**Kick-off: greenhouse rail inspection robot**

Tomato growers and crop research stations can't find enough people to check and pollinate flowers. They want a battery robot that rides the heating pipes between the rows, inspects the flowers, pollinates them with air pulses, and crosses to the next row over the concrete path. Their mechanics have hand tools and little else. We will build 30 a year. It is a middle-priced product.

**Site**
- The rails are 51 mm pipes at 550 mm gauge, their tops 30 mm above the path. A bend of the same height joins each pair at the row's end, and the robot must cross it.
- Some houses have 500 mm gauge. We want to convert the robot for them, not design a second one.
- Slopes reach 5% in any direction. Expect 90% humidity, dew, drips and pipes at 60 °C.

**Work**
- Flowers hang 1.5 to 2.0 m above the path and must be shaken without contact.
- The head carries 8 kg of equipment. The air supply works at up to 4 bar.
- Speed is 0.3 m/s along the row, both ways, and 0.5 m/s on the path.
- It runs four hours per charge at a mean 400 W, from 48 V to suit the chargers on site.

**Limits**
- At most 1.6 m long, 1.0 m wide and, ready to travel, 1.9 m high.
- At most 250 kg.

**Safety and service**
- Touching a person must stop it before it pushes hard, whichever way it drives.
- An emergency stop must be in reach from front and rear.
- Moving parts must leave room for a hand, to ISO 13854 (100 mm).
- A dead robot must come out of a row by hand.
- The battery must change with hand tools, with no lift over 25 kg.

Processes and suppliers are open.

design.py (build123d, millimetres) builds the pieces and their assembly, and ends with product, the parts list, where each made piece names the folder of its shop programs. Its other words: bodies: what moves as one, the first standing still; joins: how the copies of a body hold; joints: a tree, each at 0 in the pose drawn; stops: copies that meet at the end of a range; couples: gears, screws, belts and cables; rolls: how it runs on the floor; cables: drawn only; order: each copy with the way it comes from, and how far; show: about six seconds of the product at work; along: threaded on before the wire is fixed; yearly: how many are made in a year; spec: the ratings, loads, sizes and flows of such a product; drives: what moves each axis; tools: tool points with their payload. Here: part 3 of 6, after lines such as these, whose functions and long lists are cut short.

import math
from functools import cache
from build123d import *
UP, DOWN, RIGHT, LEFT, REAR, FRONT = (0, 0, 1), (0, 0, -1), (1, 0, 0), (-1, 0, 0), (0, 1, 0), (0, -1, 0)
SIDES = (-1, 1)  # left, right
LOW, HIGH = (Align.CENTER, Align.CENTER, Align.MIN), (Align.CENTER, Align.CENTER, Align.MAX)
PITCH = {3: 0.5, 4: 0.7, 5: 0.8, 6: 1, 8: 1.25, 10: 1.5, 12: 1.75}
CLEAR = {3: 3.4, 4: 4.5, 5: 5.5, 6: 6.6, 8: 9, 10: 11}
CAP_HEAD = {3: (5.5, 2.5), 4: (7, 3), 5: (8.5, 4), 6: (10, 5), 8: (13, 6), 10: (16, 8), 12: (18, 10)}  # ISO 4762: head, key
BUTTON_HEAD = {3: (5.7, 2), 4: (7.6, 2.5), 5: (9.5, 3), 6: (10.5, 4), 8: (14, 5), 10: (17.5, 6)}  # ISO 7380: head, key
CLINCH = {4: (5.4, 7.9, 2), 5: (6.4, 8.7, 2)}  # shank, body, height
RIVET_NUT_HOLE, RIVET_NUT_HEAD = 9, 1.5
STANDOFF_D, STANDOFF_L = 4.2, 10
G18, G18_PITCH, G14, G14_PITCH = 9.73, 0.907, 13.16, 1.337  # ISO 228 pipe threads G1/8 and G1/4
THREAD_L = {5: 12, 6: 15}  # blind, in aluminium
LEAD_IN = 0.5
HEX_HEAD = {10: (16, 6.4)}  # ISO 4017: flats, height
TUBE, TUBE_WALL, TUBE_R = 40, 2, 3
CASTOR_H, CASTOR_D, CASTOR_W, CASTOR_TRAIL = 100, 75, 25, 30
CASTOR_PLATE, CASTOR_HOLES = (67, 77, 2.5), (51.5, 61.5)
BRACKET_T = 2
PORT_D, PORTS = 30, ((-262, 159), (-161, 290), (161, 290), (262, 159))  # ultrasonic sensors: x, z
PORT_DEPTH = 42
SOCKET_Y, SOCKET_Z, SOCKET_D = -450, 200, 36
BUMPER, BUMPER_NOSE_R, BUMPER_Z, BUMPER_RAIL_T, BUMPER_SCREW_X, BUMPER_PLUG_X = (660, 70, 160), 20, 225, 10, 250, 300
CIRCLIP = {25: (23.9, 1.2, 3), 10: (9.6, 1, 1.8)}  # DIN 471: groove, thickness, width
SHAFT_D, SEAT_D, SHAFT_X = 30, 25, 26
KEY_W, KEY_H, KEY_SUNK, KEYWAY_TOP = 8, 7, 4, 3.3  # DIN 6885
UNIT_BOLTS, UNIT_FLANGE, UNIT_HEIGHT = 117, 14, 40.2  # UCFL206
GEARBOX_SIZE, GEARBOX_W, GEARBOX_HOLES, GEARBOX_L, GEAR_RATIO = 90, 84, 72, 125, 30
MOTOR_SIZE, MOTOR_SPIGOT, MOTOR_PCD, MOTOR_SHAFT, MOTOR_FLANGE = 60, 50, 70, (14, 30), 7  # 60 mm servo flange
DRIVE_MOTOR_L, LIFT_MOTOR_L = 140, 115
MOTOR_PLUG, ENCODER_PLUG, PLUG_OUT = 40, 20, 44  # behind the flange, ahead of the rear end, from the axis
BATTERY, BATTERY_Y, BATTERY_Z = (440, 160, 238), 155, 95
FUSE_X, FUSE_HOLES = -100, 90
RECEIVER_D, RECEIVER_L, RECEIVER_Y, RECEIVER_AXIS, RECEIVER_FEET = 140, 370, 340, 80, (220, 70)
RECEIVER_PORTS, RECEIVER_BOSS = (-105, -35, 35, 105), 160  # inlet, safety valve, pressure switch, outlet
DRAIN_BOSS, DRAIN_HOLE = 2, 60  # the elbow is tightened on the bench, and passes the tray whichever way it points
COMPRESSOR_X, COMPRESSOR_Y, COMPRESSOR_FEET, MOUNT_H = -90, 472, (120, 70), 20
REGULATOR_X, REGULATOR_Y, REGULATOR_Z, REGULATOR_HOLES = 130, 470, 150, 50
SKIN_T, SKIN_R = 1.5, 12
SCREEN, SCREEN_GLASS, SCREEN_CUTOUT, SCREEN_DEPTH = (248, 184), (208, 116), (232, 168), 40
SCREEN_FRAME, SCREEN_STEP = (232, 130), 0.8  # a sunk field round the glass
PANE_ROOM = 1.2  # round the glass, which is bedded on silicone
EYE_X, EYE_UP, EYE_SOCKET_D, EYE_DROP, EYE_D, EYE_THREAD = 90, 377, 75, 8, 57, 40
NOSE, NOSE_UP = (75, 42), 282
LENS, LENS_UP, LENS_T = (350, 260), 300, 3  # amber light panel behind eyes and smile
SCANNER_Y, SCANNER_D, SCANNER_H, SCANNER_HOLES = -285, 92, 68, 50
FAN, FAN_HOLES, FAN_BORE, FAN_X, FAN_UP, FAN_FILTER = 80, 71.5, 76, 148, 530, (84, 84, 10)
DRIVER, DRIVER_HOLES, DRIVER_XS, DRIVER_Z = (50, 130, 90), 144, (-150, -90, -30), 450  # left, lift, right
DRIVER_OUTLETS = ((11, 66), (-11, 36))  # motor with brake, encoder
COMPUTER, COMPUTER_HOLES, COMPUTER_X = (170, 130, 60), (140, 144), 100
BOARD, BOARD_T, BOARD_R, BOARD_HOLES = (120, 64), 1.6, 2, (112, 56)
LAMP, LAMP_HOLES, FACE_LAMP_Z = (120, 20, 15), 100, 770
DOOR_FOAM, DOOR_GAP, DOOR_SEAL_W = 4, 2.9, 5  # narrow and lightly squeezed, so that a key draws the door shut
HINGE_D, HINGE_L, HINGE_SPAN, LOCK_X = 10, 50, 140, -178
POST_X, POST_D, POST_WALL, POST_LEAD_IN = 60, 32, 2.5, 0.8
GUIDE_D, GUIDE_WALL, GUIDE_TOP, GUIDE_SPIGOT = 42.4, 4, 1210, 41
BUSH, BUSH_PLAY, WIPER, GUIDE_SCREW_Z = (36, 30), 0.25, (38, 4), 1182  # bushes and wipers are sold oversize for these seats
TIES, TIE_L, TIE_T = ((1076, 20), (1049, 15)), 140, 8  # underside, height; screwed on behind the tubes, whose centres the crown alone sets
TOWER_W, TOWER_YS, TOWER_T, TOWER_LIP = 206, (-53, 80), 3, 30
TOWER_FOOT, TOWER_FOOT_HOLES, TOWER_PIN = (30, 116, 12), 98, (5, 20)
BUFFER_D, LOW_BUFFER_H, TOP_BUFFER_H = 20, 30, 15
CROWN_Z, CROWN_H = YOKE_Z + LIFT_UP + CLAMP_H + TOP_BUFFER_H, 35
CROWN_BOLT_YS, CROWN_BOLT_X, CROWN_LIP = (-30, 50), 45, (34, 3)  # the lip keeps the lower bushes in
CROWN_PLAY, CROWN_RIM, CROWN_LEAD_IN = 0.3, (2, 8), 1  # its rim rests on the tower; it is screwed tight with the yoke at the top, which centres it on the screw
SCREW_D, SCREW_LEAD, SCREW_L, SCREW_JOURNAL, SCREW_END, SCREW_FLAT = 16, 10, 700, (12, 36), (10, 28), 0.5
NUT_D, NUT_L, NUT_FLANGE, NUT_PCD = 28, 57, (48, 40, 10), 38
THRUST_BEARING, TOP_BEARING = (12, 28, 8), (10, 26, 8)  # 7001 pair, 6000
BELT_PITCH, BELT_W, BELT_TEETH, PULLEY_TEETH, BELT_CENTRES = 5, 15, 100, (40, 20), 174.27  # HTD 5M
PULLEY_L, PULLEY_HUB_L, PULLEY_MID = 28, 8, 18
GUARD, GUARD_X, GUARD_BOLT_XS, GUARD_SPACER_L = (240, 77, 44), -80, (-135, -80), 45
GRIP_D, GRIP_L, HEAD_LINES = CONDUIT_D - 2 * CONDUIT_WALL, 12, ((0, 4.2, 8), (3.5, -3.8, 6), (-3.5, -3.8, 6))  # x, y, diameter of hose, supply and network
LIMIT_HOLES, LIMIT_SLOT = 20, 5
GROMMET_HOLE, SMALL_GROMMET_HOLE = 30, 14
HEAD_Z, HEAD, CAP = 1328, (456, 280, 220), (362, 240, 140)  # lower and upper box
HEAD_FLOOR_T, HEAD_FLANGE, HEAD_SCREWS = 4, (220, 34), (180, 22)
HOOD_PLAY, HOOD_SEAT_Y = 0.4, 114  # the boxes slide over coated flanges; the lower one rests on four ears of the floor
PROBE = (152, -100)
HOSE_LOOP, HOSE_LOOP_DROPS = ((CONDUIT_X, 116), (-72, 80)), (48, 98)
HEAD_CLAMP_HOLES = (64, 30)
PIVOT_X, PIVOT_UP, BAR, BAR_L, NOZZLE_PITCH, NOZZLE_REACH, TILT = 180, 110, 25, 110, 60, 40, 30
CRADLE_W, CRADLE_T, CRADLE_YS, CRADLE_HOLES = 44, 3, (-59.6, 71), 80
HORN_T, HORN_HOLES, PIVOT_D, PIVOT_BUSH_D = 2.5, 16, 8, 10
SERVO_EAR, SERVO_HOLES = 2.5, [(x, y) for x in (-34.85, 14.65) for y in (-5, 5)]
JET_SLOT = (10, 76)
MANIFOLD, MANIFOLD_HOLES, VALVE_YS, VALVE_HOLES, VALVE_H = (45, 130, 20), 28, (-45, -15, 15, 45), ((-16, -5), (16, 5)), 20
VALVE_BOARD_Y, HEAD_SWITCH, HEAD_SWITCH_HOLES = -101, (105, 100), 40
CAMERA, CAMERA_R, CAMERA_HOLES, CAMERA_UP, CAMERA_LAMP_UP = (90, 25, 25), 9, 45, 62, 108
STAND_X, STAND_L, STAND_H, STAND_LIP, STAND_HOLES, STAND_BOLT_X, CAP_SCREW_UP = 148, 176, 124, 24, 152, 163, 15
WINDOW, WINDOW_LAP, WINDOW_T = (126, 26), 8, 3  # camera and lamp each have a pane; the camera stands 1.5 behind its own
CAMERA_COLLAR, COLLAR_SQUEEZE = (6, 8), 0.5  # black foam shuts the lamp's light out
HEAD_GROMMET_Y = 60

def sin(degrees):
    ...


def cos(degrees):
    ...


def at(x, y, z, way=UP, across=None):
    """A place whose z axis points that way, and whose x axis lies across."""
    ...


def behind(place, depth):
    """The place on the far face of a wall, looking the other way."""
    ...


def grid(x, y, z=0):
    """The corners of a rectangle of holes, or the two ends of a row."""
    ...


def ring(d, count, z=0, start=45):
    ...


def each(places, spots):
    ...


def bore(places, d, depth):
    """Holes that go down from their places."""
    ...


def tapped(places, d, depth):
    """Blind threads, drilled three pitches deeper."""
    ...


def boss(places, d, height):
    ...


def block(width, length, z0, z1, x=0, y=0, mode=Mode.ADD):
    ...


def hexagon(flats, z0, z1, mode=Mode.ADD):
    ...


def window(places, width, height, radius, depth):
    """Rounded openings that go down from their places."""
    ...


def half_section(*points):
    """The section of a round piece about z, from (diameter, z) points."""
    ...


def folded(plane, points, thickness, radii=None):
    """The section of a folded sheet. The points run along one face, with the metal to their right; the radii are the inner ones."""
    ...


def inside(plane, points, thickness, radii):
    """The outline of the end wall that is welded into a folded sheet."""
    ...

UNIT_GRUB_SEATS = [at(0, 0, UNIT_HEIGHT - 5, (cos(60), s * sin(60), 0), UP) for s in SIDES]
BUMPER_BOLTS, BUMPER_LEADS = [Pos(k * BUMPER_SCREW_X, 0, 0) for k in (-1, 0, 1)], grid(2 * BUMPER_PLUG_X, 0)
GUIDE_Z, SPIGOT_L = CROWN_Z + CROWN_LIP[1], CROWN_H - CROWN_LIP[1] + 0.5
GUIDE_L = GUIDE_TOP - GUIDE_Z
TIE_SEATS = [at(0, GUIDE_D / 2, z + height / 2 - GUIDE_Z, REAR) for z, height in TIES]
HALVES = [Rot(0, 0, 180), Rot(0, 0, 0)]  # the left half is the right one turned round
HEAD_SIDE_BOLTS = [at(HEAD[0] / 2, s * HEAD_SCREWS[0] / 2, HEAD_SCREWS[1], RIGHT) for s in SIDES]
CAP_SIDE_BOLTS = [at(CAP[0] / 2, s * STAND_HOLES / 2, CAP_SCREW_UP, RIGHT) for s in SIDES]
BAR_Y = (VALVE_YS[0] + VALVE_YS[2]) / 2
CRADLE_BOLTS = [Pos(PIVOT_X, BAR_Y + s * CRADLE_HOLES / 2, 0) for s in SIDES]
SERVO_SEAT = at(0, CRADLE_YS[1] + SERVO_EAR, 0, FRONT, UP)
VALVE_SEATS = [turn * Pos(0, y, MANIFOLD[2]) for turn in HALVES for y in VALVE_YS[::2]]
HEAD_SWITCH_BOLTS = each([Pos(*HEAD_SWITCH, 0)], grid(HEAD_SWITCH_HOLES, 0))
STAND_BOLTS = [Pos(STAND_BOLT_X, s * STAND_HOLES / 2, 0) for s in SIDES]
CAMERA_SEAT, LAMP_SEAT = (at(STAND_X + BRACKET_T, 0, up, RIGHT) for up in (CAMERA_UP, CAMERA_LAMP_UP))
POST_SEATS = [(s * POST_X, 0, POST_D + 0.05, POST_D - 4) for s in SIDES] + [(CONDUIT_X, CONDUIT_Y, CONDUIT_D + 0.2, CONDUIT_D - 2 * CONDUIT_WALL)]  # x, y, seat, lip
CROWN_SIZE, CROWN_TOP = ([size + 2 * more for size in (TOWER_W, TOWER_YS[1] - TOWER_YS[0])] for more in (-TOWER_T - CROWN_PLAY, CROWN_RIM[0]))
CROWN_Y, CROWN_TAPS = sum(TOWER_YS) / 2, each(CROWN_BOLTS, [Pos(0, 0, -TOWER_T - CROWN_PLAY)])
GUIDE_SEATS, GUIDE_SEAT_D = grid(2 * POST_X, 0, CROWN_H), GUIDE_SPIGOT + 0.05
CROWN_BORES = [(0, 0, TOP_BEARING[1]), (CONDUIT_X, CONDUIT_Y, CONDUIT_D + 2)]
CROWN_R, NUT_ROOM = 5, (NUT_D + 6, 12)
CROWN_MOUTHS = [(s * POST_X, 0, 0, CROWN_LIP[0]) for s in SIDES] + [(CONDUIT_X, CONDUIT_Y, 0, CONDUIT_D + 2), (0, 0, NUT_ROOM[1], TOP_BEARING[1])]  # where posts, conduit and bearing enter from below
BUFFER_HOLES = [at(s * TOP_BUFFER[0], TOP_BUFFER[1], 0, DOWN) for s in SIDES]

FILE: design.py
def make_crown():
    with BuildPart() as crown:
        with BuildSketch():
            with Locations((0, CROWN_Y)):
                RectangleRounded(*CROWN_SIZE, CROWN_R)
        extrude(amount=CROWN_H)
        chamfer(crown.edges().group_by(Axis.Z)[0], CROWN_LEAD_IN)
        with BuildSketch(Plane.XY.offset(CROWN_H)):
            with Locations((0, CROWN_Y)):
                RectangleRounded(*CROWN_TOP, CROWN_R + TOWER_T)
        extrude(amount=-CROWN_RIM[1])
        for x, y, d in CROWN_BORES:
            with Locations((x, y, CROWN_H)):
                CounterSinkHole(d / 2, d / 2 + LEAD_IN, counter_sink_angle=90)
        bore(GUIDE_SEATS, CROWN_LIP[0], CROWN_H)
        with Locations(*GUIDE_SEATS):
            CounterSinkHole(GUIDE_SEAT_D / 2, GUIDE_SEAT_D / 2 + LEAD_IN, CROWN_H - CROWN_LIP[1], 90)
        bore([at(0, 0, 0, DOWN)], *NUT_ROOM)
        for x, y, z, d in CROWN_MOUTHS:
            with Locations(at(x, y, z, DOWN)):
                Cone(d / 2, d / 2 + CROWN_LEAD_IN, CROWN_LEAD_IN, align=HIGH, mode=Mode.SUBTRACT)
        tapped(BUFFER_HOLES + CROWN_TAPS, 6, THREAD_L[6])
    return crown.part


def make_guide_tube():
    (seat, bush), (wiper, lip), through = BUSH, WIPER, GUIDE_D - 2 * GUIDE_WALL
    with BuildPart() as guide:
        revolve(half_section(
            (seat + 1, 0), (GUIDE_SPIGOT - 1, 0), (GUIDE_SPIGOT, 0.5), (GUIDE_SPIGOT, SPIGOT_L), (GUIDE_D, SPIGOT_L), (GUIDE_D, GUIDE_L - 1), (GUIDE_D - 2, GUIDE_L), (wiper, GUIDE_L),
            (wiper, GUIDE_L - lip), (seat + 1, GUIDE_L - lip), (seat, GUIDE_L - lip - 0.5), (seat, GUIDE_L - lip - bush), (through, GUIDE_L - lip - bush), (through, bush), (seat, bush), (seat, 0.5)), Axis.Z)
        bore([at(0, -GUIDE_D / 2, GUIDE_SCREW_Z - GUIDE_Z, FRONT), *TIE_SEATS], 4, GUIDE_D / 2)  # M4
    return guide.part


def tie(height):
    with BuildPart() as bar:
        Box(TIE_L, height, TIE_T, align=LOW)
        bore(grid(2 * POST_X, 0, TIE_T), CLEAR[4], TIE_T)
    return bar.part


def make_upper_tie():
    return tie(TIES[0][1])


def make_lower_tie():
    return tie(TIES[1][1])


# Head

def make_head_floor():
    half, depth, (length, high) = HEAD[0] / 2 - SKIN_T - HOOD_PLAY, HEAD[1] / 2 - SKIN_T - 0.5, HEAD_FLANGE
    with BuildPart() as floor:
        extrude(folded(Plane.XZ, [(half, high), (half, 0), (-half, 0), (-half, high)], HEAD_FLOOR_T), amount=length / 2, both=True)
        block(HEAD[0] - 6 * HEAD_FLOOR_T, 2 * depth, 0, HEAD_FLOOR_T)
        for s in SIDES:  # the ears on which the hood rests
            block(HEAD[0], depth - HOOD_SEAT_Y, 0, HEAD_FLOOR_T, y=s * (depth + HOOD_SEAT_Y) / 2)
        with BuildSketch():
            for x, y, seat, _ in POST_SEATS:
                with Locations((x, y)):
                    Circle(math.floor(seat + 1) / 2)
            for spots, d in ((grid(*HEAD_CLAMP_HOLES), CLEAR[6]), (each(HALVES, CRADLE_BOLTS) + HEAD_SWITCH_BOLTS, CLEAR[4]), (HOSE_LOOP, SMALL_GROMMET_HOLE), ([PROBE], 12.5),
                             (each([Pos(0, VALVE_BOARD_Y, 0)], grid(*BOARD_HOLES)), STANDOFF_D)):
                with Locations(*spots):
                    Circle(d / 2)
        extrude(amount=HEAD_FLOOR_T, mode=Mode.SUBTRACT)
        bore(each(HALVES, HEAD_SIDE_BOLTS), CLINCH[4][0], SKIN_T + HOOD_PLAY + HEAD_FLOOR_T)
    return floor.part


def hood_line(size):
    return [(-size[1] / 2, 0), (-size[1] / 2, size[2]), (size[1] / 2, size[2]), (size[1] / 2, 0)]


def hood(size):
    """Front, top and back of a head box."""
    with BuildPart() as strip:
        extrude(folded(Plane.YZ, hood_line(size), SKIN_T), amount=size[0] / 2, both=True)
    return strip.part


def hood_end(size, bolts):
    with BuildPart() as end:
        extrude(inside(Plane.YZ.offset(size[0] / 2), hood_line(size), SKIN_T, [SKIN_T] * 2), amount=-SKIN_T)
        bore(bolts, CLEAR[4], SKIN_T)
    return end.part


def make_lower_hood():
    with BuildPart() as box:
        add(hood(HEAD))
        bore(each([Pos(0, 0, HEAD[2])], each(HALVES, STAND_BOLTS)), CLINCH[4][0], SKIN_T)
        bore([Pos(0, HEAD_GROMMET_Y, HEAD[2])], GROMMET_HOLE, SKIN_T)
    return box.part


def make_lower_hood_end():
    with BuildPart() as end:
        add(hood_end(HEAD, HEAD_SIDE_BOLTS))
        for s in SIDES:  # notches for the floor's ears
            block(4 * SKIN_T, HEAD[1] / 2, 0, HEAD_FLOOR_T, x=HEAD[0] / 2, y=s * (HOOD_SEAT_Y - 0.5 + HEAD[1] / 4), mode=Mode.SUBTRACT)
        with BuildSketch(Plane.YZ.offset(HEAD[0] / 2)):  # the jets leave here
            with Locations(*[(BAR_Y + s * NOZZLE_PITCH / 2, PIVOT_UP) for s in SIDES]):
                SlotOverall(JET_SLOT[1], JET_SLOT[0], rotation=90)
        extrude(amount=-SKIN_T, mode=Mode.SUBTRACT)
    return end.part


def make_upper_hood():
    return hood(CAP)


def make_upper_hood_end():
    with BuildPart() as end:
        add(hood_end(CAP, CAP_SIDE_BOLTS))
        window([at(CAP[0] / 2, 0, up, RIGHT) for up in (CAMERA_UP, CAMERA_LAMP_UP)], *WINDOW, 8, SKIN_T)
    return end.part


def make_camera_window():
    with BuildPart() as pane:
        with BuildSketch():
            RectangleRounded(WINDOW[0] + 2 * WINDOW_LAP, WINDOW[1] + 2 * WINDOW_LAP, 10)
        extrude(amount=WINDOW_T)
    return pane.part


def make_camera_collar():
    wall, length = CAMERA_COLLAR
    with BuildPart() as collar:
        with BuildSketch():
            RectangleRounded(CAMERA[0] + 2 * wall, CAMERA[1] + 2 * wall, CAMERA_R + wall)
            RectangleRounded(*CAMERA[:2], CAMERA_R, mode=Mode.SUBTRACT)
        extrude(amount=length)
    return collar.part


def make_camera_stand():
    lip = CAP[0] / 2 - SKIN_T - HOOD_PLAY
    with BuildPart() as stand:
        extrude(folded(Plane.XZ, [(lip, STAND_LIP), (lip, 0), (STAND_X, 0), (STAND_X, STAND_H)], BRACKET_T), amount=STAND_L / 2, both=True)
        bore(each(STAND_BOLTS, [Pos(0, 0, BRACKET_T)]), CLEAR[4], BRACKET_T)
        bore(CAP_SIDE_BOLTS, CLINCH[4][0], SKIN_T + HOOD_PLAY + BRACKET_T)
        bore(each([CAMERA_SEAT], grid(CAMERA_HOLES, 0)) + each([LAMP_SEAT], grid(LAMP_HOLES, 0)), CLEAR[3], BRACKET_T)
    return stand.part


def make_nozzle_cradle():
    (front, rear), floor, top = CRADLE_YS, HEAD_FLOOR_T - PIVOT_UP, 24
    with BuildPart() as cradle:
        extrude(folded(Plane.YZ, [(rear, top), (rear, floor), (front, floor), (front, top)], CRADLE_T), amount=CRADLE_W / 2, both=True)
        bore(grid(0, CRADLE_HOLES, floor + CRADLE_T), CLINCH[4][0], CRADLE_T)
        bore([at(0, front, 0, FRONT)], PIVOT_BUSH_D, CRADLE_T)
        seat = SERVO_SEAT * Pos(0, 0, SERVO_EAR + CRADLE_T)
        window([seat * Pos(-10.1, 0, 0)], 41, 20.6, 0.5, CRADLE_T)  # standard servo case
        bore([seat * Pos(x, y, 0) for x, y in SERVO_HOLES], 3, CRADLE_T)  # M3
    return cradle.part


BAR_PORTS = [at(BAR / 2, s * NOZZLE_PITCH / 2, 0, RIGHT) for s in SIDES]
BAR_PIVOT, BAR_HORN_HOLES = (at(0, -BAR_L / 2, 0, FRONT), 13), each([at(0, BAR_L / 2, 0, REAR, UP)], grid(HORN_HOLES, 0))
SMALL_THREAD_L = 7


def make_nozzle_bar():
    with BuildPart() as bar:
        Box(BAR, BAR_L, BAR)
        bore(BAR_PORTS, G18, BAR)  # G1/8
        tapped([BAR_PIVOT[0]], 6, BAR_PIVOT[1])
        tapped(BAR_HORN_HOLES, 3, SMALL_THREAD_L)
    return bar.part


NOZZLE_L, NOZZLE_HEX, NOZZLE_THREAD_L, NOZZLE_RELIEF, NOZZLE_BORE, NOZZLE_JET = NOZZLE_REACH - BAR / 2, (14, 6), 8, (8.4, 2), 4.5, (1.5, 5)
NOZZLE_D, NOZZLE_TIP = 11, (5, 12)

def make_nozzle():
    (flats, high), (relief_d, relief_w), (jet_d, jet_l) = NOZZLE_HEX, NOZZLE_RELIEF, NOZZLE_JET
    with BuildPart() as nozzle:
        revolve(half_section((0, -NOZZLE_THREAD_L), (G18 - 1.6, -NOZZLE_THREAD_L), (G18, 0.8 - NOZZLE_THREAD_L), (G18, -relief_w), (relief_d, -relief_w), (relief_d, 0),
                             (NOZZLE_D, 0), (NOZZLE_D, NOZZLE_L - NOZZLE_TIP[1]), (NOZZLE_TIP[0], NOZZLE_L), (0, NOZZLE_L)), Axis.Z)  # G1/8
        hexagon(flats, 0, high)
        revolve(half_section((0, -NOZZLE_THREAD_L), (NOZZLE_BORE, -NOZZLE_THREAD_L), (NOZZLE_BORE, NOZZLE_L - jet_l), (0, NOZZLE_L - jet_l + 0.3 * NOZZLE_BORE)), Axis.Z, mode=Mode.SUBTRACT)
        bore([Pos(0, 0, NOZZLE_L)], jet_d, jet_l)
    return nozzle.part


GALLERY_D, GALLERY_THREAD_L, VALVE_PORT_D = 8.8, 9, 4.2
GALLERY_ENDS = [at(0, s * MANIFOLD[1] / 2, MANIFOLD[2] / 2, (0, s, 0)) for s in SIDES]
VALVE_BOLTS = each(VALVE_SEATS, [Pos(x, y, 0) for x, y in VALVE_HOLES])


def make_manifold():
    width, length, height = MANIFOLD
    with BuildPart() as manifold:
        Box(width, length, height, align=LOW)
        bore(GALLERY_ENDS[:1], GALLERY_D, length)
        bore(GALLERY_ENDS, G18, GALLERY_THREAD_L)  # G1/8
        bore(VALVE_SEATS, VALVE_PORT_D, height / 2)
        tapped(VALVE_BOLTS, 3, SMALL_THREAD_L)
        bore(grid(MANIFOLD_HOLES, 0, height), CLEAR[5], height)
    return manifold.part


# Bought: fasteners and bearings

@cache
def make_cap_screw(d, length):  # ISO 4762
    head, key = CAP_HEAD[d]
    with BuildPart() as screw:
        revolve(half_section((0, -length), (d - 1.2 * PITCH[d], -length), (d, 0.6 * PITCH[d] - length), (d, 0), (head, 0), (head, 0.9 * d), (head - 0.2 * d, d), (0, d)), Axis.Z)
        hexagon(key, 0.45 * d, d, Mode.SUBTRACT)
    return screw.part


@cache
def make_button_screw(d, length):  # ISO 7380
    (head, key), high = BUTTON_HEAD[d], 0.55 * d
    with BuildPart() as screw:
        with BuildSketch(Plane.XZ):
            with BuildLine():
                Polyline((0.2 * head, high), (0, high), (0, -length), (d / 2 - 0.6 * PITCH[d], -length), (d / 2, 0.6 * PITCH[d] - length), (d / 2, 0), (head / 2, 0), (head / 2, 0.15 * high))
                RadiusArc((head / 2, 0.15 * high), (0.2 * head, high), -0.6 * head)
            make_face()
        revolve(axis=Axis.Z)
        hexagon(key, 0.4 * high, high, Mode.SUBTRACT)
    return screw.part


@cache
def make_hex_screw(d, length):  # ISO 4017
    flats, high = HEX_HEAD[d]
    with BuildPart() as screw:
        hexagon(flats, 0, high)
        revolve(half_section((0, 0), (flats, 0), (flats + 3.5, 1), (flats + 3.5, high - 1), (flats, high), (0, high)), Axis.Z, mode=Mode.INTERSECT)
        revolve(half_section((0, -length), (d - 0.8 * PITCH[d], -length), (d, 0.4 * PITCH[d] - length), (d, 0), (0, 0)), Axis.Z)
    return screw.part


@cache
def make_set_screw(d, length):  # ISO 4026
    with BuildPart() as screw:
        revolve(half_section((0, -length), (d - 1.5 * PITCH[d], -length), (d, 0.75 * PITCH[d] - length), (d, 0), (0, 0)), Axis.Z)
        hexagon(d / 2, -0.4 * length, 0, Mode.SUBTRACT)
    return screw.part


def make_shoulder_screw():  # ISO 7379
    with BuildPart() as screw:
        revolve(half_section((0, -11), (6, -11), (6, -2.6), (4.6, -2.6), (4.6, 0), (PIVOT_D, 0), (PIVOT_D, 10), (13, 10), (13, 15.5), (0, 15.5)), Axis.Z)
        hexagon(4, 12.2, 15.5, Mode.SUBTRACT)
    return screw.part


@cache
def make_ring(bore_d, d, height):
    """A washer, a spacer, a bush or one ring of a bearing."""
    with BuildPart() as sleeve:
        Cylinder(d / 2, height, align=LOW)
        Hole(bore_d / 2)
    return sleeve.part


def race(bearing):
    return bearing[0] + 0.32 * (bearing[1] - bearing[0])


def make_inner_ring(bearing):
    return make_ring(bearing[0], race(bearing), bearing[2])


def make_outer_ring(bearing):
    return make_ring(race(bearing) + 0.1, bearing[1], bearing[2])


@cache
def make_nut(d, flats, height):
    with BuildPart() as nut:
        hexagon(flats, 0, height)
        Hole(d / 2)
    return nut.part


@cache
def make_clinch_nut(d):
    shank, body, high = CLINCH[d]
    with BuildPart() as nut:
        revolve(half_section((d, -0.9), (shank, -0.9), (shank, 0), (body, 0), (body, high), (d, high)), Axis.Z)
    return nut.part


def make_rivet_nut():  # as set
    with BuildPart() as nut:
        revolve(half_section((7.2, RIVET_NUT_HEAD), (13, RIVET_NUT_HEAD), (13, 0), (RIVET_NUT_HOLE, 0), (RIVET_NUT_HOLE, -14), (6, -14), (6, -7.5), (7.2, -7.5)), Axis.Z)
    return nut.part


def make_spring_pin():  # ISO 8752, as fitted
    d, length = TOWER_PIN
    with BuildPart() as pin:
        revolve(half_section((d - 2, 0), (d - 1, 0), (d, 1), (d, length - 1), (d - 1, length), (d - 2, length)), Axis.Z)
    return pin.part


def make_tube_plug():
    clear = TUBE - 2 * TUBE_WALL
    with BuildPart() as plug:
        add(box_unit((TUBE, TUBE, 4), radius=TUBE_R))
        chamfer(plug.edges().group_by(Axis.Z)[-1], 1.5)
        block(clear - 4, clear - 4, -13, 0)
        with BuildSketch(*[Plane.XY.offset(-depth) for depth in (5, 9, 13)]):  # ribs
            RectangleRounded(clear, clear, TUBE_R - TUBE_WALL)
        extrude(amount=1.5)
        block(clear - 8, clear - 8, -13, 0, mode=Mode.SUBTRACT)
    return plug.part


def make_key(length):  # DIN 6885 A
    with BuildPart() as key:
        with BuildSketch():
            SlotOverall(length, KEY_W)
        extrude(amount=KEY_H)
    return key.part


def make_circlip(d):  # DIN 471
    groove, thickness, width = CIRCLIP[d]
    with BuildPart() as clip:
        with BuildSketch():
            Circle(groove / 2 + width)
            with Locations(*[(groove / 2 + 0.75 * width, s * 0.9 * width) for s in SIDES]):
                Circle(0.6 * width)
                Circle(0.3 * width, mode=Mode.SUBTRACT)
            Circle(groove / 2, mode=Mode.SUBTRACT)
            Rectangle(d, 0.4 * width, align=(Align.MIN, Align.CENTER), mode=Mode.SUBTRACT)
        extrude(amount=thickness)
    return clip.part


@cache
def make_grommet(hole, sheet):
    with BuildPart() as grommet:
        revolve(half_section((hole - 5, 2), (hole + 2, 2), (hole + 3, 0), (hole, 0), (hole, -sheet), (hole + 2, -sheet), (hole, -sheet - 2), (hole - 5, -sheet - 2)), Axis.Z)
    return grommet.part


def make_cable_grip():
    with BuildPart() as grip:
        revolve(half_section((0, -GRIP_L), (GRIP_D - 0.6, -GRIP_L), (GRIP_D + 0.4, 2 - GRIP_L), (GRIP_D + 0.4, 0), (GRIP_D + 5, 0), (GRIP_D + 5, 2), (0, 2)), Axis.Z)
        for x, y, d in HEAD_LINES:
            bore([Pos(x, y, 2)], d, GRIP_L + 2)
    return grip.part


def make_guard_spacer():
    with BuildPart() as spacer:
        hexagon(8, 0, GUARD_SPACER_L)
        boss([at(0, 0, 0, DOWN)], 5, 6)
        bore([Pos(0, 0, GUARD_SPACER_L)], 5, 10)
    return spacer.part


# Bought: running gear

UNIT_RACE = 39.7
CASTOR_RACE, CASTOR_CROWN, CASTOR_HUB, CASTOR_PIN = 50, -11.5, 32, 8
CASTOR_AXLE = Pos(0, CASTOR_TRAIL, CASTOR_D / 2 - CASTOR_H) * Rot(0, 90, 0)
GEARBOX_FLANGE = at(GEARBOX_L, 0, 0, RIGHT, UP)
GEARBOX_TAPS = [behind(p, 0) for p in grid(GEARBOX_HOLES, GEARBOX_HOLES, -GEARBOX_W / 2)] + grid(GEARBOX_HOLES, GEARBOX_HOLES, GEARBOX_W / 2)
OUTPUT_D, INPUT_D, BEVEL_WHEEL, MOTOR_KEY, ROTOR = 45, 24, (76, 8), (5, 2), (30, 55)


def make_castor_plate():
    (width, length, sheet), crown = CASTOR_PLATE, CASTOR_CROWN
    with BuildPart() as plate:
        with BuildSketch():
            RectangleRounded(width, length, 6)
            with GridLocations(*CASTOR_HOLES, 2, 2):
                Circle(8.2 / 2, mode=Mode.SUBTRACT)
        extrude(amount=-sheet)
        revolve(half_section((0, -sheet), (CASTOR_RACE, -sheet), (CASTOR_RACE, crown + 0.1), (12, crown + 0.1), (12, crown - sheet - 0.1), (22, crown - sheet - 0.1),
                             (22, crown - 2 * sheet), (0, crown - 2 * sheet)), Axis.Z)
    return plate.part


def make_castor_fork():
    axle_z, sheet, half = CASTOR_D / 2 - CASTOR_H, CASTOR_PLATE[2], CASTOR_RACE / 2
    with BuildPart() as fork:
        with BuildSketch(Plane.YZ) as side:
            Polygon((-half, CASTOR_CROWN), (-half, CASTOR_CROWN - 9), (CASTOR_TRAIL - 6, axle_z - 10), (CASTOR_TRAIL + 11, axle_z - 10), (CASTOR_TRAIL + 11, axle_z + 9),
                    (half, CASTOR_CROWN), align=None)
            fillet(side.vertices().group_by(Axis.Y)[0], 8)
        extrude(amount=CASTOR_HUB / 2 + sheet, both=True)
        block(CASTOR_HUB, CASTOR_H, -CASTOR_H, CASTOR_CROWN - sheet, mode=Mode.SUBTRACT)
        bore([Pos(0, 0, CASTOR_CROWN)], 12.2, sheet)
        with Locations(CASTOR_AXLE):
            Cylinder(CASTOR_PIN / 2, CASTOR_HUB + 2 * sheet + 1)
    return fork.part


def make_castor_wheel():
    hub, tread, rim = CASTOR_HUB / 2 - 0.1, CASTOR_W / 2, CASTOR_D - 15
    half = [(CASTOR_PIN + 0.1, hub), (22, hub), (22, 5), (rim - 3, 5), (rim, tread), (CASTOR_D - 4, tread), (CASTOR_D, tread - 3)]
    with BuildPart() as wheel:
        revolve(half_section(*[(d, -z) for d, z in half], *half[::-1]), Axis.Z)
    return wheel.part


def make_bearing_housing():  # UCFL206, with its outer ring
    with BuildPart() as housing:
        with BuildSketch() as oval:
            Circle(40)
            with GridLocations(UNIT_BOLTS, 0, 2, 1):
                Circle(15.5)
            Polygon(*[(s * x, t * y) for s, t in ((1, 1), (-1, -1)) for x, y in ((65, -14.07), (65, 14.07), (16.75, 36.32), (-16.75, 36.32))], align=None)
        extrude(oval.sketch, amount=UNIT_FLANGE)
        revolve(half_section((0, 0), (76, 0), (76, 27), (68, 31), (0, 31)), Axis.Z)
        Hole(UNIT_RACE / 2 + 0.05)
        bore(grid(UNIT_BOLTS, 0, UNIT_FLANGE), 16, UNIT_FLANGE)
    return housing.part


def make_bearing_collar():
    with BuildPart() as collar:
        revolve(half_section((SHAFT_D, 2.1), (UNIT_RACE, 2.1), (UNIT_RACE, UNIT_HEIGHT), (SHAFT_D, UNIT_HEIGHT)), Axis.Z)
        bore(each(UNIT_GRUB_SEATS, [Pos(0, 0, UNIT_RACE / 2)]), 6, UNIT_RACE / 2)
    return collar.part


def make_gearbox_case():
    with BuildPart() as case:
        with BuildSketch():
            RectangleRounded(GEARBOX_SIZE, GEARBOX_SIZE, 6)
        extrude(amount=GEARBOX_W / 2, both=True)
        with BuildSketch(Plane(GEARBOX_FLANGE)):
            Circle(MOTOR_SIZE / 2 - 1)
        extrude(amount=-GEARBOX_L)
        with BuildSketch(Plane(GEARBOX_FLANGE)):
            RectangleRounded(MOTOR_SIZE, MOTOR_SIZE, 4)
        extrude(amount=-14)
        Hole(OUTPUT_D / 2 + 0.1)
        bore([Pos(0, 0, INPUT_D / 2 + BEVEL_WHEEL[1] + 0.3)], BEVEL_WHEEL[0] + 1, BEVEL_WHEEL[1] + 0.2)
        bore([GEARBOX_FLANGE], INPUT_D + 0.2, GEARBOX_L)
        bore([GEARBOX_FLANGE], MOTOR_SPIGOT + 0.05, 4)
        bore([GEARBOX_FLANGE * Pos(0, 0, -44.9)], 42.4, 20.2)
        bore(each([GEARBOX_FLANGE], ring(MOTOR_PCD, 4)), 5, 12)
        bore(GEARBOX_TAPS, 6, 14)
    return case.part


def make_gearbox_output():
    reach = SHAFT_D / 2 + KEYWAY_TOP
    with BuildPart() as output:
        Cylinder(OUTPUT_D / 2, GEARBOX_W)
        boss([Pos(0, 0, INPUT_D / 2 + 0.2)], *BEVEL_WHEEL)
        Hole(SHAFT_D / 2)
        block(reach, KEY_W, -GEARBOX_W / 2, GEARBOX_W / 2, x=reach / 2, mode=Mode.SUBTRACT)
    return output.part


def make_gearbox_input():
    reach = MOTOR_SHAFT[0] / 2 + MOTOR_KEY[1] + 0.3
    with BuildPart() as sleeve:
        revolve(half_section((0, OUTPUT_D / 2 + 1 - GEARBOX_L), (INPUT_D, OUTPUT_D / 2 + 1 - GEARBOX_L), (INPUT_D, -5), (MOTOR_SHAFT[0], -5), (MOTOR_SHAFT[0], -MOTOR_SHAFT[1] - 1), (0, -MOTOR_SHAFT[1] - 1)), Axis.Z)
        boss([Pos(0, 0, -65)], 42, 20)  # the planetary stage
        block(reach, MOTOR_KEY[0], -MOTOR_SHAFT[1] - 1, 0, x=reach / 2, mode=Mode.SUBTRACT)
    return sleeve.part


def motor_plugs(length):
    """Power with brake, and encoder."""
    return [at(PLUG_OUT, 0, -z, RIGHT) for z in (MOTOR_PLUG, length - ENCODER_PLUG)]


def make_servo_motor(length):
    with BuildPart() as motor:
        with BuildSketch():
            RectangleRounded(MOTOR_SIZE, MOTOR_SIZE, 4)
        extrude(amount=-MOTOR_FLANGE)
        with BuildSketch():
            Rectangle(MOTOR_SIZE, MOTOR_SIZE - 22)
            Rectangle(MOTOR_SIZE - 22, MOTOR_SIZE)
        extrude(amount=-length)
        boss([Pos()], MOTOR_SPIGOT, 3)
        boss([behind(p, 0) for p in motor_plugs(length)], 16, PLUG_OUT - MOTOR_SIZE / 2)
        bore(ring(MOTOR_PCD, 4), CLEAR[5], MOTOR_FLANGE)
        bore([Pos(0, 0, 3)], MOTOR_SHAFT[0] + 0.1, 20)
        bore([Pos(0, 0, -14.9)], ROTOR[0] + 1, ROTOR[1] + 0.2)
    return motor.part


LEVER_X, LEVER_W, LEVER_PIVOT = -MOTOR_SIZE / 2 - 4, 14, 40 - DRIVE_MOTOR_L
RELEASE_SWITCH, RELEASE_PLUNGER = (22, 14, 26), (3.5, 4.5)
RELEASE_X, RELEASE_Y = -(MOTOR_SIZE + RELEASE_SWITCH[0]) / 2, LEVER_W / 2 + RELEASE_PLUNGER[1] + RELEASE_SWITCH[1] / 2
RELEASE_PLUGS = [Pos(RELEASE_X + s * 5, RELEASE_Y, RELEASE_SWITCH[2] + 6 - DRIVE_MOTOR_L) for s in SIDES]  # the stop circuit goes in and on


def make_brake_lever():
    """The hand release of a wheel motor's brake, reached under the rear hem. It swings toward its switch and latches there, for towing."""
    tip = -DRIVE_MOTOR_L - 45
    with BuildPart() as lever:
        boss([at(-MOTOR_SIZE / 2, 0, LEVER_PIVOT, LEFT)], 20, 6)
        block(4, LEVER_W, tip, LEVER_PIVOT, x=LEVER_X)
        with Locations((LEVER_X, 0, tip)):
            Cylinder(9, 30, align=LOW)
    return lever.part


def make_release_switch():
    """The lever presses its plunger and forces both contacts open before the brake lets go."""
    width, height, length = RELEASE_SWITCH
    with BuildPart() as switch:
        block(width, height, -DRIVE_MOTOR_L, length - DRIVE_MOTOR_L, x=RELEASE_X, y=RELEASE_Y)
        boss([at(LEVER_X, LEVER_W / 2, 6 - DRIVE_MOTOR_L, REAR)], *RELEASE_PLUNGER)
        boss([behind(p, 0) for p in RELEASE_PLUGS], 8, 6)
    return switch.part


def make_motor_shaft():  # with its magnets and its key
    (d, length), (width, proud) = MOTOR_SHAFT, MOTOR_KEY
    with BuildPart() as shaft:
        revolve(half_section((0, -15 - ROTOR[1]), (ROTOR[0], -15 - ROTOR[1]), (ROTOR[0], -15), (d, -15), (d, length - 0.5), (d - 1, length), (0, length)), Axis.Z)
        block(d / 2 + proud, width, 8, length - 2, x=(d / 2 + proud) / 2)
    return shaft.part


# Bought: lift drive

PULLEY_HUBS = (30, 26)
BELT_BACK, BELT_LAND, BELT_TOOTH = 1.17, 0.58, ((1.8, 0), (1.43, 0.97), (1.07, 1.6), (0.58, 1.94))  # HTD 5M
SCREW_TIP = SCREW_L + TOP_BEARING[2]


def make_ball_screw():
    (journal, journal_l), (end, end_l), top, (groove, clip, _) = SCREW_JOURNAL, SCREW_END, TOP_BEARING[0], CIRCLIP[TOP_BEARING[0]]
    with BuildPart() as screw:
        revolve(half_section((0, -journal_l - end_l), (end, -journal_l - end_l), (end, -journal_l), (journal, -journal_l), (journal, 0), (SCREW_D, 0), (SCREW_D, SCREW_L - 1), (SCREW_D - 2, SCREW_L),
                             (top, SCREW_L), (top, SCREW_TIP), (groove, SCREW_TIP), (groove, SCREW_TIP + clip + 0.1), (top, SCREW_TIP + clip + 0.1), (top, SCREW_TIP + 3), (0, SCREW_TIP + 3)), Axis.Z)
        with Locations(*each([Pos(0, 0, -journal_l - end_l)], pulley_grubs(end))):  # flats for the pulley's set screws
            Box(end, end, SCREW_FLAT, align=HIGH, mode=Mode.SUBTRACT)
    return screw.part


def make_ball_nut():
    flange, flats, thickness = NUT_FLANGE
    with BuildPart() as nut:
        with BuildSketch():
            Circle(flange / 2)
            Rectangle(flange, flats, mode=Mode.INTERSECT)
        extrude(amount=-thickness)
        Cylinder(NUT_D / 2, NUT_L - thickness, align=LOW)
        Hole(SCREW_D / 2 + 0.05)
        bore(ring(NUT_PCD, 4) + grid(NUT_PCD, 0), CLEAR[5], thickness)
    return nut.part


def pitch_radius(teeth):
    return teeth * BELT_PITCH / (2 * math.pi)


def pulley_grubs(hub):
    return [at(0, hub / 2, PULLEY_HUB_L / 2, REAR), at(-hub / 2, 0, PULLEY_HUB_L / 2, LEFT)]


def make_pulley(teeth, hub, shaft, key=None):  # HTD 5M
    tips = pitch_radius(teeth) - BELT_LAND
    with BuildPart() as pulley:
        with BuildSketch(Plane.XY.offset(PULLEY_HUB_L)):
            Circle(tips)
            with PolarLocations(tips, teeth):
                RectangleRounded(4.4, 3.3, 1.4, mode=Mode.SUBTRACT)
        extrude(amount=PULLEY_L - PULLEY_HUB_L)
        boss([Pos(0, 0, PULLEY_HUB_L), Pos(0, 0, PULLEY_L - 1.5)], 2 * round(tips + 2), 1.5)
        boss([Pos()], hub, PULLEY_HUB_L)
        Hole(shaft / 2)
        bore(pulley_grubs(hub), 5, hub / 2)
        if key:
            block(shaft / 2 + key[1] + 0.3, key[0], 0, PULLEY_L, x=(shaft / 2 + key[1] + 0.3) / 2, mode=Mode.SUBTRACT)
    return pulley.part


def make_belt():  # HTD 5M
    large, small = (pitch_radius(teeth) for teeth in PULLEY_TEETH)
    lean = math.degrees(math.asin((large - small) / BELT_CENTRES))

    def loop(out):
        a, b = ((x - (r + out) * sin(lean), (r + out) * cos(lean)) for x, r in ((0, large), (-BELT_CENTRES, small)))
        with BuildLine(mode=Mode.PRIVATE) as line:
            RadiusArc((large + out, 0), a, -large - out)
            Line(a, b)
            RadiusArc(b, (-BELT_CENTRES - small - out, 0), -small - out)
        return line.wire()

    pitch_line, half = loop(0), []
    for k in range(BELT_TEETH // 2 + 1):
        for along, depth in [(-u, h) for u, h in BELT_TOOTH] + list(BELT_TOOTH[::-1]):
            share = (k * BELT_PITCH + along) / (BELT_TEETH // 2 * BELT_PITCH)
            if 0 < share < 1:
                half.append(pitch_line @ share + Vector(UP).cross(pitch_line % share) * (BELT_LAND + depth))
    with BuildPart() as belt:
        with BuildSketch():
            with BuildLine():
                add(loop(BELT_BACK))
                mirror(about=Plane.XZ)
            make_face()
            Polygon(*[(p.X, p.Y) for p in half], *[(p.X, -p.Y) for p in half[::-1]], align=None, mode=Mode.SUBTRACT)
        extrude(amount=BELT_W / 2, both=True)
    return belt.part


def make_buffer(height):
    with BuildPart() as buffer:
        revolve(half_section((0, -10), (6, -10), (6, 0), (BUFFER_D, 0), (BUFFER_D, height - 1.5), (BUFFER_D - 3, height), (0, height)), Axis.Z)
    return buffer.part


def make_guide_bush():
    (d, length), hole = BUSH, POST_D + BUSH_PLAY
    with BuildPart() as bush:
        revolve(half_section((hole + 2, 0), (d, 0), (d, length), (hole + 2, length), (hole, length - 2), (hole, 2)), Axis.Z)
    return bush.part


def make_wiper():
    with BuildPart() as wiper:
        revolve(half_section((POST_D + 2, 0), (WIPER[0], 0), (WIPER[0], WIPER[1]), (POST_D + 3, WIPER[1]), (POST_D + 1, WIPER[1] + 2.5), (POST_D, WIPER[1] + 2.5), (POST_D, WIPER[1] + 1.5)), Axis.Z)
    return wiper.part


def make_hole_plug():
    d = TOP_BEARING[1]
    with BuildPart() as plug:
        revolve(half_section((0, 0), (d - 3, 0), (d - 3, -4), (d, -4), (d + 0.6, -3), (d + 0.6, 0), (d + 4, 0), (d + 2, 1.5), (0, 1.5)), Axis.Z)
    return plug.part


LIMIT = (30, 18, 22)
LIMIT_PLUG = at(LIMIT[0] / 2 + 6, 0, LIMIT[2] / 2, RIGHT)


def box_unit(size, plugs=(), taps=(), tap=(4, 8), radius=2, plug=(9, 6)):
    """The case of a bought device: it stands on z = 0, with plugs and tapped holes."""
    with BuildPart() as case:
        with BuildSketch():
            RectangleRounded(*size[:2], radius)
        extrude(amount=size[2])
        if plugs:
            boss([behind(p, 0) for p in plugs], *plug)
        if taps:
            bore([behind(p, 0) for p in taps], *tap)
    return case.part


def make_limit_switch():
    return box_unit(LIMIT, [LIMIT_PLUG], grid(LIMIT_HOLES, 0), (3, 7))


# Bought: battery and air supply

BATTERY_PLUGS = [Pos(x, -52, BATTERY[2] + 14) for x in (-20, -120, -190, 150, 125)]  # plus, minus, charge, data, display
FUSE_PLUGS = [at(s * 38, 0, 24, (s, 0, 0)) for s in SIDES]
RECEIVER_TAPS = [Pos(x, 0, RECEIVER_BOSS) for x in RECEIVER_PORTS]
RECEIVER_DRAIN = at(0, 0, DRAIN_BOSS, DOWN)
COMPRESSOR_OUTLET, COMPRESSOR_PLUG = at(0, 0, 150), at(91, 0, 62, RIGHT)
REGULATOR_PORTS, DUMP_VALVE_PLUG = [at(s * 58, 0, 20, (s, 0, 0)) for s in SIDES], at(20, 66, 20, REAR)
FITTING_H, SWITCH_H = 19, 62


def make_battery():
    with BuildPart() as battery:
        add(box_unit(BATTERY, BATTERY_PLUGS, radius=8, plug=(20, 14)))
        window([Pos(x, 52, BATTERY[2]) for x in (-130, 130)], 110, 26, 10, 22)  # grips
    return battery.part


def make_fuse_holder():
    with BuildPart() as holder:
        add(box_unit((FUSE_HOLES + 14, 30, 5), radius=5))
        add(box_unit((64, 30, 34), FUSE_PLUGS, plug=(14, 6)))
        bore(grid(FUSE_HOLES, 0, 5), CLEAR[4], 5)
    return holder.part


def make_receiver():
    with BuildPart() as receiver:
        with Locations(at(0, 0, RECEIVER_AXIS, RIGHT)):
            Cylinder(RECEIVER_D / 2, RECEIVER_L)
        fillet(receiver.edges().filter_by(GeomType.CIRCLE), 45)
        for s in SIDES:
            block(24, RECEIVER_FEET[1] + 20, 0, RECEIVER_AXIS - 40, x=s * RECEIVER_FEET[0] / 2)
        boss([behind(p, 0) for p in (*RECEIVER_TAPS, RECEIVER_DRAIN)], 24, 20)
        with Locations(at(0, 0, RECEIVER_AXIS, RIGHT)):
            room = Cylinder(RECEIVER_D / 2 - 2, RECEIVER_L - 4, mode=Mode.PRIVATE)
        add(room.fillet(43, room.edges().filter_by(GeomType.CIRCLE)), mode=Mode.SUBTRACT)
        bore([*RECEIVER_TAPS, RECEIVER_DRAIN], G14, 22)
        bore([behind(p, 0) for p in grid(*RECEIVER_FEET)], 6, 9)
    return receiver.part


def make_compressor():
    with BuildPart() as compressor:
        with BuildSketch():
            RectangleRounded(COMPRESSOR_FEET[0] + 20, COMPRESSOR_FEET[1] + 20, 10)
            with GridLocations(*COMPRESSOR_FEET, 2, 2):
                Circle(CLEAR[6] / 2, mode=Mode.SUBTRACT)
        extrude(amount=3)
        block(90, 44, 3, 30)
        with Locations(at(0, 0, 62, RIGHT)):
            Cylinder(42, 96)
            Cylinder(28, 170)
        for s in SIDES:  # two cylinders with cooling fins
            boss([Pos(s * 62, 0, 62)], 40, 66)
            boss([Pos(s * 62, 0, z) for z in range(98, 128, 8)], 54, 3)
        with BuildSketch(Plane.XY.offset(124)):
            SlotOverall(170, 48)
        extrude(amount=12)
        boss([behind(COMPRESSOR_OUTLET, 0), behind(COMPRESSOR_PLUG, 0)], 15, 16)
        bore([COMPRESSOR_OUTLET], 8, 14)
    return compressor.part


def make_rubber_mount():
    with BuildPart() as mount:
        Cylinder(BUFFER_D / 2, MOUNT_H, align=LOW)
        bore([Pos(0, 0, MOUNT_H), at(0, 0, 0, DOWN)], 6, 6.5)
    return mount.part


def make_regulator():
    """Filter-regulator and dump valve in one block."""
    with BuildPart() as regulator:
        add(box_unit((80, 40, 40), REGULATOR_PORTS, grid(REGULATOR_HOLES, 0), plug=(15, 18)))
        boss([at(-20, -20, 20, FRONT)], 34, 75)  # bowl
        boss([at(-20, 20, 20, REAR)], 30, 45)  # knob
        boss([at(20, 20, 20, REAR)], 26, 40)  # coil
        boss([behind(DUMP_VALVE_PLUG, 0)], 9, 6)
        boss([at(20, -20, 20, FRONT)], 16, 30)  # silencer
        boss([Pos(-20, 0, 40)], 36, 12)  # gauge
        bore(REGULATOR_PORTS, 8, 16)
    return regulator.part


@cache
def make_push_in(thread, flats, tube):
    with BuildPart() as fitting:
        revolve(half_section((0, -6), (thread, -6), (thread, 0), (tube + 6, 0), (tube + 6, FITTING_H - 2.5), (tube + 2, FITTING_H - 2.5), (tube + 2, FITTING_H - 1), (tube + 5, FITTING_H - 1),
                             (tube + 5, FITTING_H), (0, FITTING_H)), Axis.Z)
        hexagon(flats, 0, 5)
        Hole(tube / 2 - 0.75)
        bore([Pos(0, 0, FITTING_H)], tube, 17)
    return fitting.part


def make_leader_fitting():
    """The union of the compressor's braided hose."""
    with BuildPart() as fitting:
        revolve(half_section((0, -6), (G14, -6), (G14, 0), (12, 0), (12, FITTING_H), (0, FITTING_H)), Axis.Z)
        hexagon(17, 0, 5)
        hexagon(14, 8, FITTING_H - 1)
        Hole(3)
        bore([Pos(0, 0, FITTING_H)], 8, 10)
    return fitting.part


ELBOW_MOUTH = at(23.5, 0, 15, RIGHT)


@cache
def make_push_in_elbow(thread, flats):
    with BuildPart() as elbow:
        boss([at(0, 0, 0, DOWN)], thread, 6)
        hexagon(flats, 0, 5)
        boss([Pos()], 12, 15)
        boss([behind(ELBOW_MOUTH, 0)], 15, 31)
        bore([Pos(0, 0, 15)], 5.6, 21)
        bore([ELBOW_MOUTH], 5.6, 26.5)
        bore([ELBOW_MOUTH], 8, 18.5)
    return elbow.part


def make_screw_plug():  # DIN 908
    with BuildPart() as plug:
        revolve(half_section((0, -7), (G18, -7), (G18, 0), (14, 0), (14, 3), (0, 3)), Axis.Z)
        hexagon(5, -2, 3, Mode.SUBTRACT)
    return plug.part


def make_safety_valve():
    with BuildPart() as valve:
        revolve(half_section((0, -9), (G14, -9), (G14, 0), (15, 0), (15, 32), (4, 34), (4, 42), (10, 42), (10, 45), (0, 45)), Axis.Z)
        hexagon(17, 0, 7)
    return valve.part


DRAIN_INLET = at(0, 0, -28, DOWN)


def make_drain_cock():
    with BuildPart() as cock:
        revolve(half_section((0, -28), (12, -28), (12, -12), (G14, -12), (G14, 0), (12, 0), (12, 20), (7, 22), (7, 30), (0, 30)), Axis.Z)
        hexagon(17, 0, 5)
        block(22, 3, 22, 30)  # wings
        boss([at(0, 0, 13, REAR)], 8, 22)  # the spout points at the floor
        bore([DRAIN_INLET], 8, 15)
    return cock.part


def make_pressure_switch():
    with BuildPart() as switch:
        revolve(half_section((0, -9), (G14, -9), (G14, 0), (19, 0), (19, 10), (30, 12), (30, SWITCH_H - 12), (10, SWITCH_H - 8), (10, SWITCH_H), (0, SWITCH_H)), Axis.Z)
        hexagon(22, 0, 9)
    return switch.part


# Bought: what is set into skirt, cabinet and housing

SONAR_PLUGS = [at(s * 7, 0, -PORT_DEPTH - 8, DOWN) for s in SIDES]  # the bus goes in and on
SOCKET_PLUG = at(0, 0, -45, DOWN)
CONTROL_D, CONTROL_L, COLLAR_H, BLOCK_DEPTH = 22, 14, 11, 47
CONTROL_PLUGS = [at(0, s * 12, -BLOCK_DEPTH, DOWN) for s in SIDES]
ISOLATOR_PLUGS = [at(-31, s * 13, -35, LEFT) for s in SIDES]
SCREEN_T, SCREEN_BODY = 5, (SCREEN_CUTOUT[0] - 2, SCREEN_CUTOUT[1] - 2)
SCREEN_PLUG, METER_PLUG, EYE_PLUGS, SCANNER_PLUG, ANTENNA_PLUG = at(0, 0, -SCREEN_DEPTH - 6, DOWN), at(0, 0, -26, DOWN), [at(s * 9, 0, -41, DOWN) for s in SIDES], at(0, 0, -15, DOWN), at(0, 0, -14, DOWN)
SCREEN_TAPS = grid(SCREEN_BODY[0] - 28, 90, -SCREEN_DEPTH)
SCANNER_BAND = (14, 60)
LOCK_D, LOCK_FLATS, LOCK_L, CAM, CAM_RAMP = 19, 16, 16, (35, 16, 2.5), (12, 2)


def make_sonar():
    with BuildPart() as sonar:
        revolve(half_section((0, -PORT_DEPTH), (PORT_D, -PORT_DEPTH), (PORT_D, 1), (PORT_D + 4, 1), (PORT_D + 3, 2.5), (PORT_D - 4, 2.5), (PORT_D - 5, 1.5), (0, 1.5)), Axis.Z)
        boss([behind(p, 0) for p in SONAR_PLUGS], 9, 8)
    return sonar.part


BUMPER_PLUGS = [behind(p, 12) for p in BUMPER_LEADS]


def make_bumper_rail():
    return box_unit((*BUMPER[:2], BUMPER_RAIL_T), BUMPER_PLUGS, BUMPER_BOLTS, (5, 9), plug=(12, 12))


def make_bumper():
    """It tapers, to keep out of the rear sonars' beams."""
    length, height, depth = BUMPER
    with BuildPart() as cushion:
        with BuildSketch(Plane.YZ) as section:
            Polygon((-height / 2, BUMPER_RAIL_T), (height / 2, BUMPER_RAIL_T), (BUMPER_NOSE_R, depth), (-BUMPER_NOSE_R, depth), align=None)
            fillet(section.vertices().group_by(Axis.Y)[-1], BUMPER_NOSE_R)
        extrude(amount=length / 2, both=True)
    return cushion.part


def make_charging_socket():
    with BuildPart() as socket:
        add(box_unit((70, 100, 5), radius=12))
        with BuildSketch(Plane.XY.offset(5)):  # sprung flap
            RectangleRounded(60, 86, 20)
        extrude(amount=11, taper=20)
        boss([behind(SOCKET_PLUG, 0)], SOCKET_D, 45)
    return socket.part


def make_button_bezel():
    with BuildPart() as bezel:
        revolve(half_section((0, -CONTROL_L), (CONTROL_D, -CONTROL_L), (CONTROL_D, 0), (29.5, 0), (29.5, COLLAR_H - 2), (26, COLLAR_H), (22.5, COLLAR_H), (22.5, 5), (0, 5)), Axis.Z)
    return bezel.part


def make_button_cap():
    with BuildPart() as cap:
        revolve(half_section((0, 5), (22.5, 5), (22.5, COLLAR_H), (18, COLLAR_H + 1), (0, COLLAR_H + 1)), Axis.Z)
    return cap.part


def make_switch_key():
    with BuildPart() as key:
        add(make_button_cap())
        with BuildSketch(Plane.YZ):
            with Locations((0, COLLAR_H + 16)):
                Circle(11)
            with Locations((0, COLLAR_H + 21)):
                Circle(2.5, mode=Mode.SUBTRACT)
            with Locations((0, COLLAR_H + 3)):
                Rectangle(8, 10)
        extrude(amount=1, both=True)
    return key.part


def make_stop_head():
    with BuildPart() as mushroom:
        revolve(half_section((0, 5), (22.5, 5), (22.5, 20), (40, 20), (40, 39), (0, 39)), Axis.Z)
        fillet(mushroom.edges().group_by(Axis.Z)[-1], 9)
    return mushroom.part


def make_contact_block():
    with BuildPart() as contacts:
        boss([at(0, 0, -SKIN_T, DOWN)], 29, CONTROL_L + 2)
        block(30, 40, -BLOCK_DEPTH, -CONTROL_L - 3)
        bore([Pos()], CONTROL_D, CONTROL_L + 1)
    return contacts.part


def make_isolator_knob():
    with BuildPart() as knob:
        add(box_unit((64, 64, 6), radius=6))
        revolve(half_section((0, -CONTROL_L), (CONTROL_D, -CONTROL_L), (CONTROL_D, 6), (54, 6), (50, 14), (0, 14)), Axis.Z)
        with BuildSketch(Plane.XY.offset(14)):
            SlotOverall(48, 12, rotation=90)
        extrude(amount=14, taper=5)
    return knob.part


def make_isolator_block():
    with BuildPart() as contacts:
        boss([at(0, 0, -SKIN_T, DOWN)], 32, CONTROL_L + 2)
        block(50, 50, -55, -CONTROL_L - 3)
        boss([behind(p, 0) for p in ISOLATOR_PLUGS], 14, 6)
        bore([Pos()], CONTROL_D, CONTROL_L + 1)
    return contacts.part


def make_screen():
    with BuildPart() as screen:
        add(box_unit((*SCREEN, SCREEN_T), radius=3))
        chamfer(screen.edges().group_by(Axis.Z)[-1], 1.5)
        block(*SCREEN_BODY, -SCREEN_DEPTH, 0)
        boss([behind(SCREEN_PLUG, 0)], 14, 6)
        window([Pos(0, 0, SCREEN_T)], *SCREEN_FRAME, 2, SCREEN_STEP)
        window([Pos(0, 0, SCREEN_T)], *SCREEN_GLASS, 2, 3)
        bore([behind(p, 0) for p in SCREEN_TAPS], 4, 8)
    return screen.part


def make_screen_glass():
    with BuildPart() as glass:
        with BuildSketch(Plane.XY.offset(SCREEN_T - 3)):
            RectangleRounded(*[size - 2 * PANE_ROOM for size in SCREEN_GLASS], 1)
        extrude(amount=1)
    return glass.part


def make_screen_clamp():
    with BuildPart() as clamp:
        edge = SCREEN_BODY[0] / 2
        extrude(folded(Plane.XZ, [(edge - 24, -SCREEN_DEPTH), (edge + 4, -SCREEN_DEPTH), (edge + 4, -SKIN_T)], BRACKET_T, [1]), amount=60, both=True)
        bore(SCREEN_TAPS[2:], CLEAR[4], BRACKET_T)
    return clamp.part


def make_eye_lamp():
    with BuildPart() as lamp:
        revolve(half_section((0, -35), (EYE_THREAD, -35), (EYE_THREAD, 0), (EYE_D, 0), (EYE_D, 6), (EYE_D - 6, 9), (EYE_D - 13, 9), (EYE_D - 13, 4), (0, 4)), Axis.Z)
        boss([behind(p, 0) for p in EYE_PLUGS], 9, 6)
    return lamp.part


def make_eye_lens():
    radius = (EYE_D - 13) / 2
    with BuildPart() as lens:
        with BuildSketch(Plane.XZ):
            with BuildLine():
                Polyline((0, 20), (0, 4), (radius, 4), (radius, 9))
                TangentArc((0, 20), (radius, 9), tangent=(1, 0))
            make_face()
        revolve(axis=Axis.Z)
    return lens.part


def make_charge_meter():
    width, height = NOSE[0] - 6, NOSE[1] - 6
    with BuildPart() as meter:
        add(box_unit((*NOSE, SKIN_T + 1), radius=1))
        with BuildSketch():
            RectangleRounded(width, height, 1.5)
        extrude(amount=-20)
        boss([behind(METER_PLUG, 0)], 9, 6)
        with BuildSketch(Plane.XZ):  # catches behind the panel
            for s in SIDES:
                Polygon(*[(s * (width / 2 + x), z) for x, z in ((-1, -LENS_T), (0.9, -LENS_T), (0, -LENS_T - 8), (-1, -LENS_T - 8))][::-s], align=None)
        extrude(amount=5, both=True)
    return meter.part


def make_scanner():
    low, high = SCANNER_BAND
    with BuildPart() as scanner:
        revolve(half_section((0, -15), (16, -15), (16, 0), (SCANNER_D, 0), (SCANNER_D, low), (SCANNER_D - 8, low), (SCANNER_D - 8, high), (SCANNER_D, high), (SCANNER_D, SCANNER_H - 2),
                             (SCANNER_D - 4, SCANNER_H), (0, SCANNER_H)), Axis.Z)
        bore([behind(p, 0) for p in grid(SCANNER_HOLES, SCANNER_HOLES)], 4, 9)
    return scanner.part


def make_scanner_window():
    return make_ring(SCANNER_D - 8, SCANNER_D - 2, SCANNER_BAND[1] - SCANNER_BAND[0])


def make_antenna():
    with BuildPart() as antenna:
        revolve(half_section((0, -14), (12, -14), (12, 0), (56, 0), (52, 22), (0, 22)), Axis.Z)
        fillet(antenna.edges().group_by(Axis.Z)[-1], 8)
    return antenna.part


def make_hinge_pin():
    with BuildPart() as half:
        revolve(half_section((0, -HINGE_L / 2), (4, -HINGE_L / 2), (HINGE_D, 5 - HINGE_L / 2), (HINGE_D, 0), (6, 0), (6, 16), (0, 16)), Axis.Z)
    return half.part


def make_hinge_cap():
    with BuildPart() as half:
        revolve(half_section((6.1, 0), (HINGE_D, 0), (HINGE_D, HINGE_L / 2 - 5), (4, HINGE_L / 2), (0, HINGE_L / 2), (0, 17), (6.1, 17)), Axis.Z)
    return half.part


def make_lock_barrel():
    with BuildPart() as barrel:
        with BuildSketch():
            Circle(LOCK_D / 2)
            Rectangle(LOCK_D, LOCK_FLATS, mode=Mode.INTERSECT)
        extrude(amount=-LOCK_L)
        revolve(half_section((0, 0), (23, 0), (23, 1.5), (21, 2.5), (0, 2.5)), Axis.Z)
        Hole(6.55)
    return barrel.part


def make_lock_plug():
    with BuildPart() as plug:
        revolve(half_section((0, -LOCK_L - 0.2), (13, -LOCK_L - 0.2), (13, 2.5), (0, 2.5)), Axis.Z)
        block(2.3, 7.8, -10, 2.5, mode=Mode.SUBTRACT)
    return plug.part

def make_lock_cam():
    (length, width, thickness), root, tip = CAM, -LOCK_L - 0.2, -2 * SKIN_T - DOOR_GAP
    with BuildPart() as cam:
        extrude(folded(Plane.XZ, [(-width / 2, root), (15, root), (15, tip), (length, tip)], thickness, [1, 1]), amount=width / 2, both=True)
        with BuildSketch(Plane.YZ.offset(length)):  # a ramp draws the door in
            Polygon((-width / 2, tip), (-width / 2, tip - CAM_RAMP[1]), (CAM_RAMP[0] - width / 2, tip), align=None)
        extrude(amount=-16, mode=Mode.SUBTRACT)
        hexagon(8, root - 5.5, root - thickness)
    return cam.part


# Bought: on the electronics plate

DRIVER_FRONT = [Pos(x, y, DRIVER[2] + 6) for x, y in [(0, 48)] + [(s * 13, y) for y in (14, -16, -46) for s in SIDES]]  # supply; bus, limit switches and stop circuit in pairs
DRIVER_BOTTOM = [at(x, -DRIVER[1] / 2 - 6, z, FRONT) for x, z in DRIVER_OUTLETS]
COMPUTER_PLUGS = [Pos(x, y, COMPUTER[2] + 6) for y in (48, -48) for x in (66, 22, -22, -66)]
FAN_PLUG = at(FAN / 2, 0, 12, RIGHT)
LAMP_PLUG, CAMERA_PLUG = at(LAMP[0] / 2 + 6, 0, LAMP[2] / 2, RIGHT), at(CAMERA[0] / 2 + 6, 0, CAMERA[2] / 2, RIGHT)


def finned_unit(size, plugs, bolts, fins):
    """A case with cooling ribs on its sides and a flange to screw it down."""
    with BuildPart() as unit:
        add(box_unit(size, plugs, plug=(13, 6)))
        add(box_unit((size[0], size[1] + 28, 3)))
        bore(each(bolts, [Pos(0, 0, 3)]), CLEAR[4], 3)
        with Locations(*[(s * size[0] / 2, 0, 12 + 8 * k) for s in SIDES for k in range(fins)]):
            Box(8, size[1], 4, mode=Mode.SUBTRACT)
    return unit.part


def make_servo_drive():
    return finned_unit(DRIVER, DRIVER_FRONT + DRIVER_BOTTOM, grid(0, DRIVER_HOLES), 8)


def make_computer():
    return finned_unit(COMPUTER, COMPUTER_PLUGS, grid(*COMPUTER_HOLES), 5)
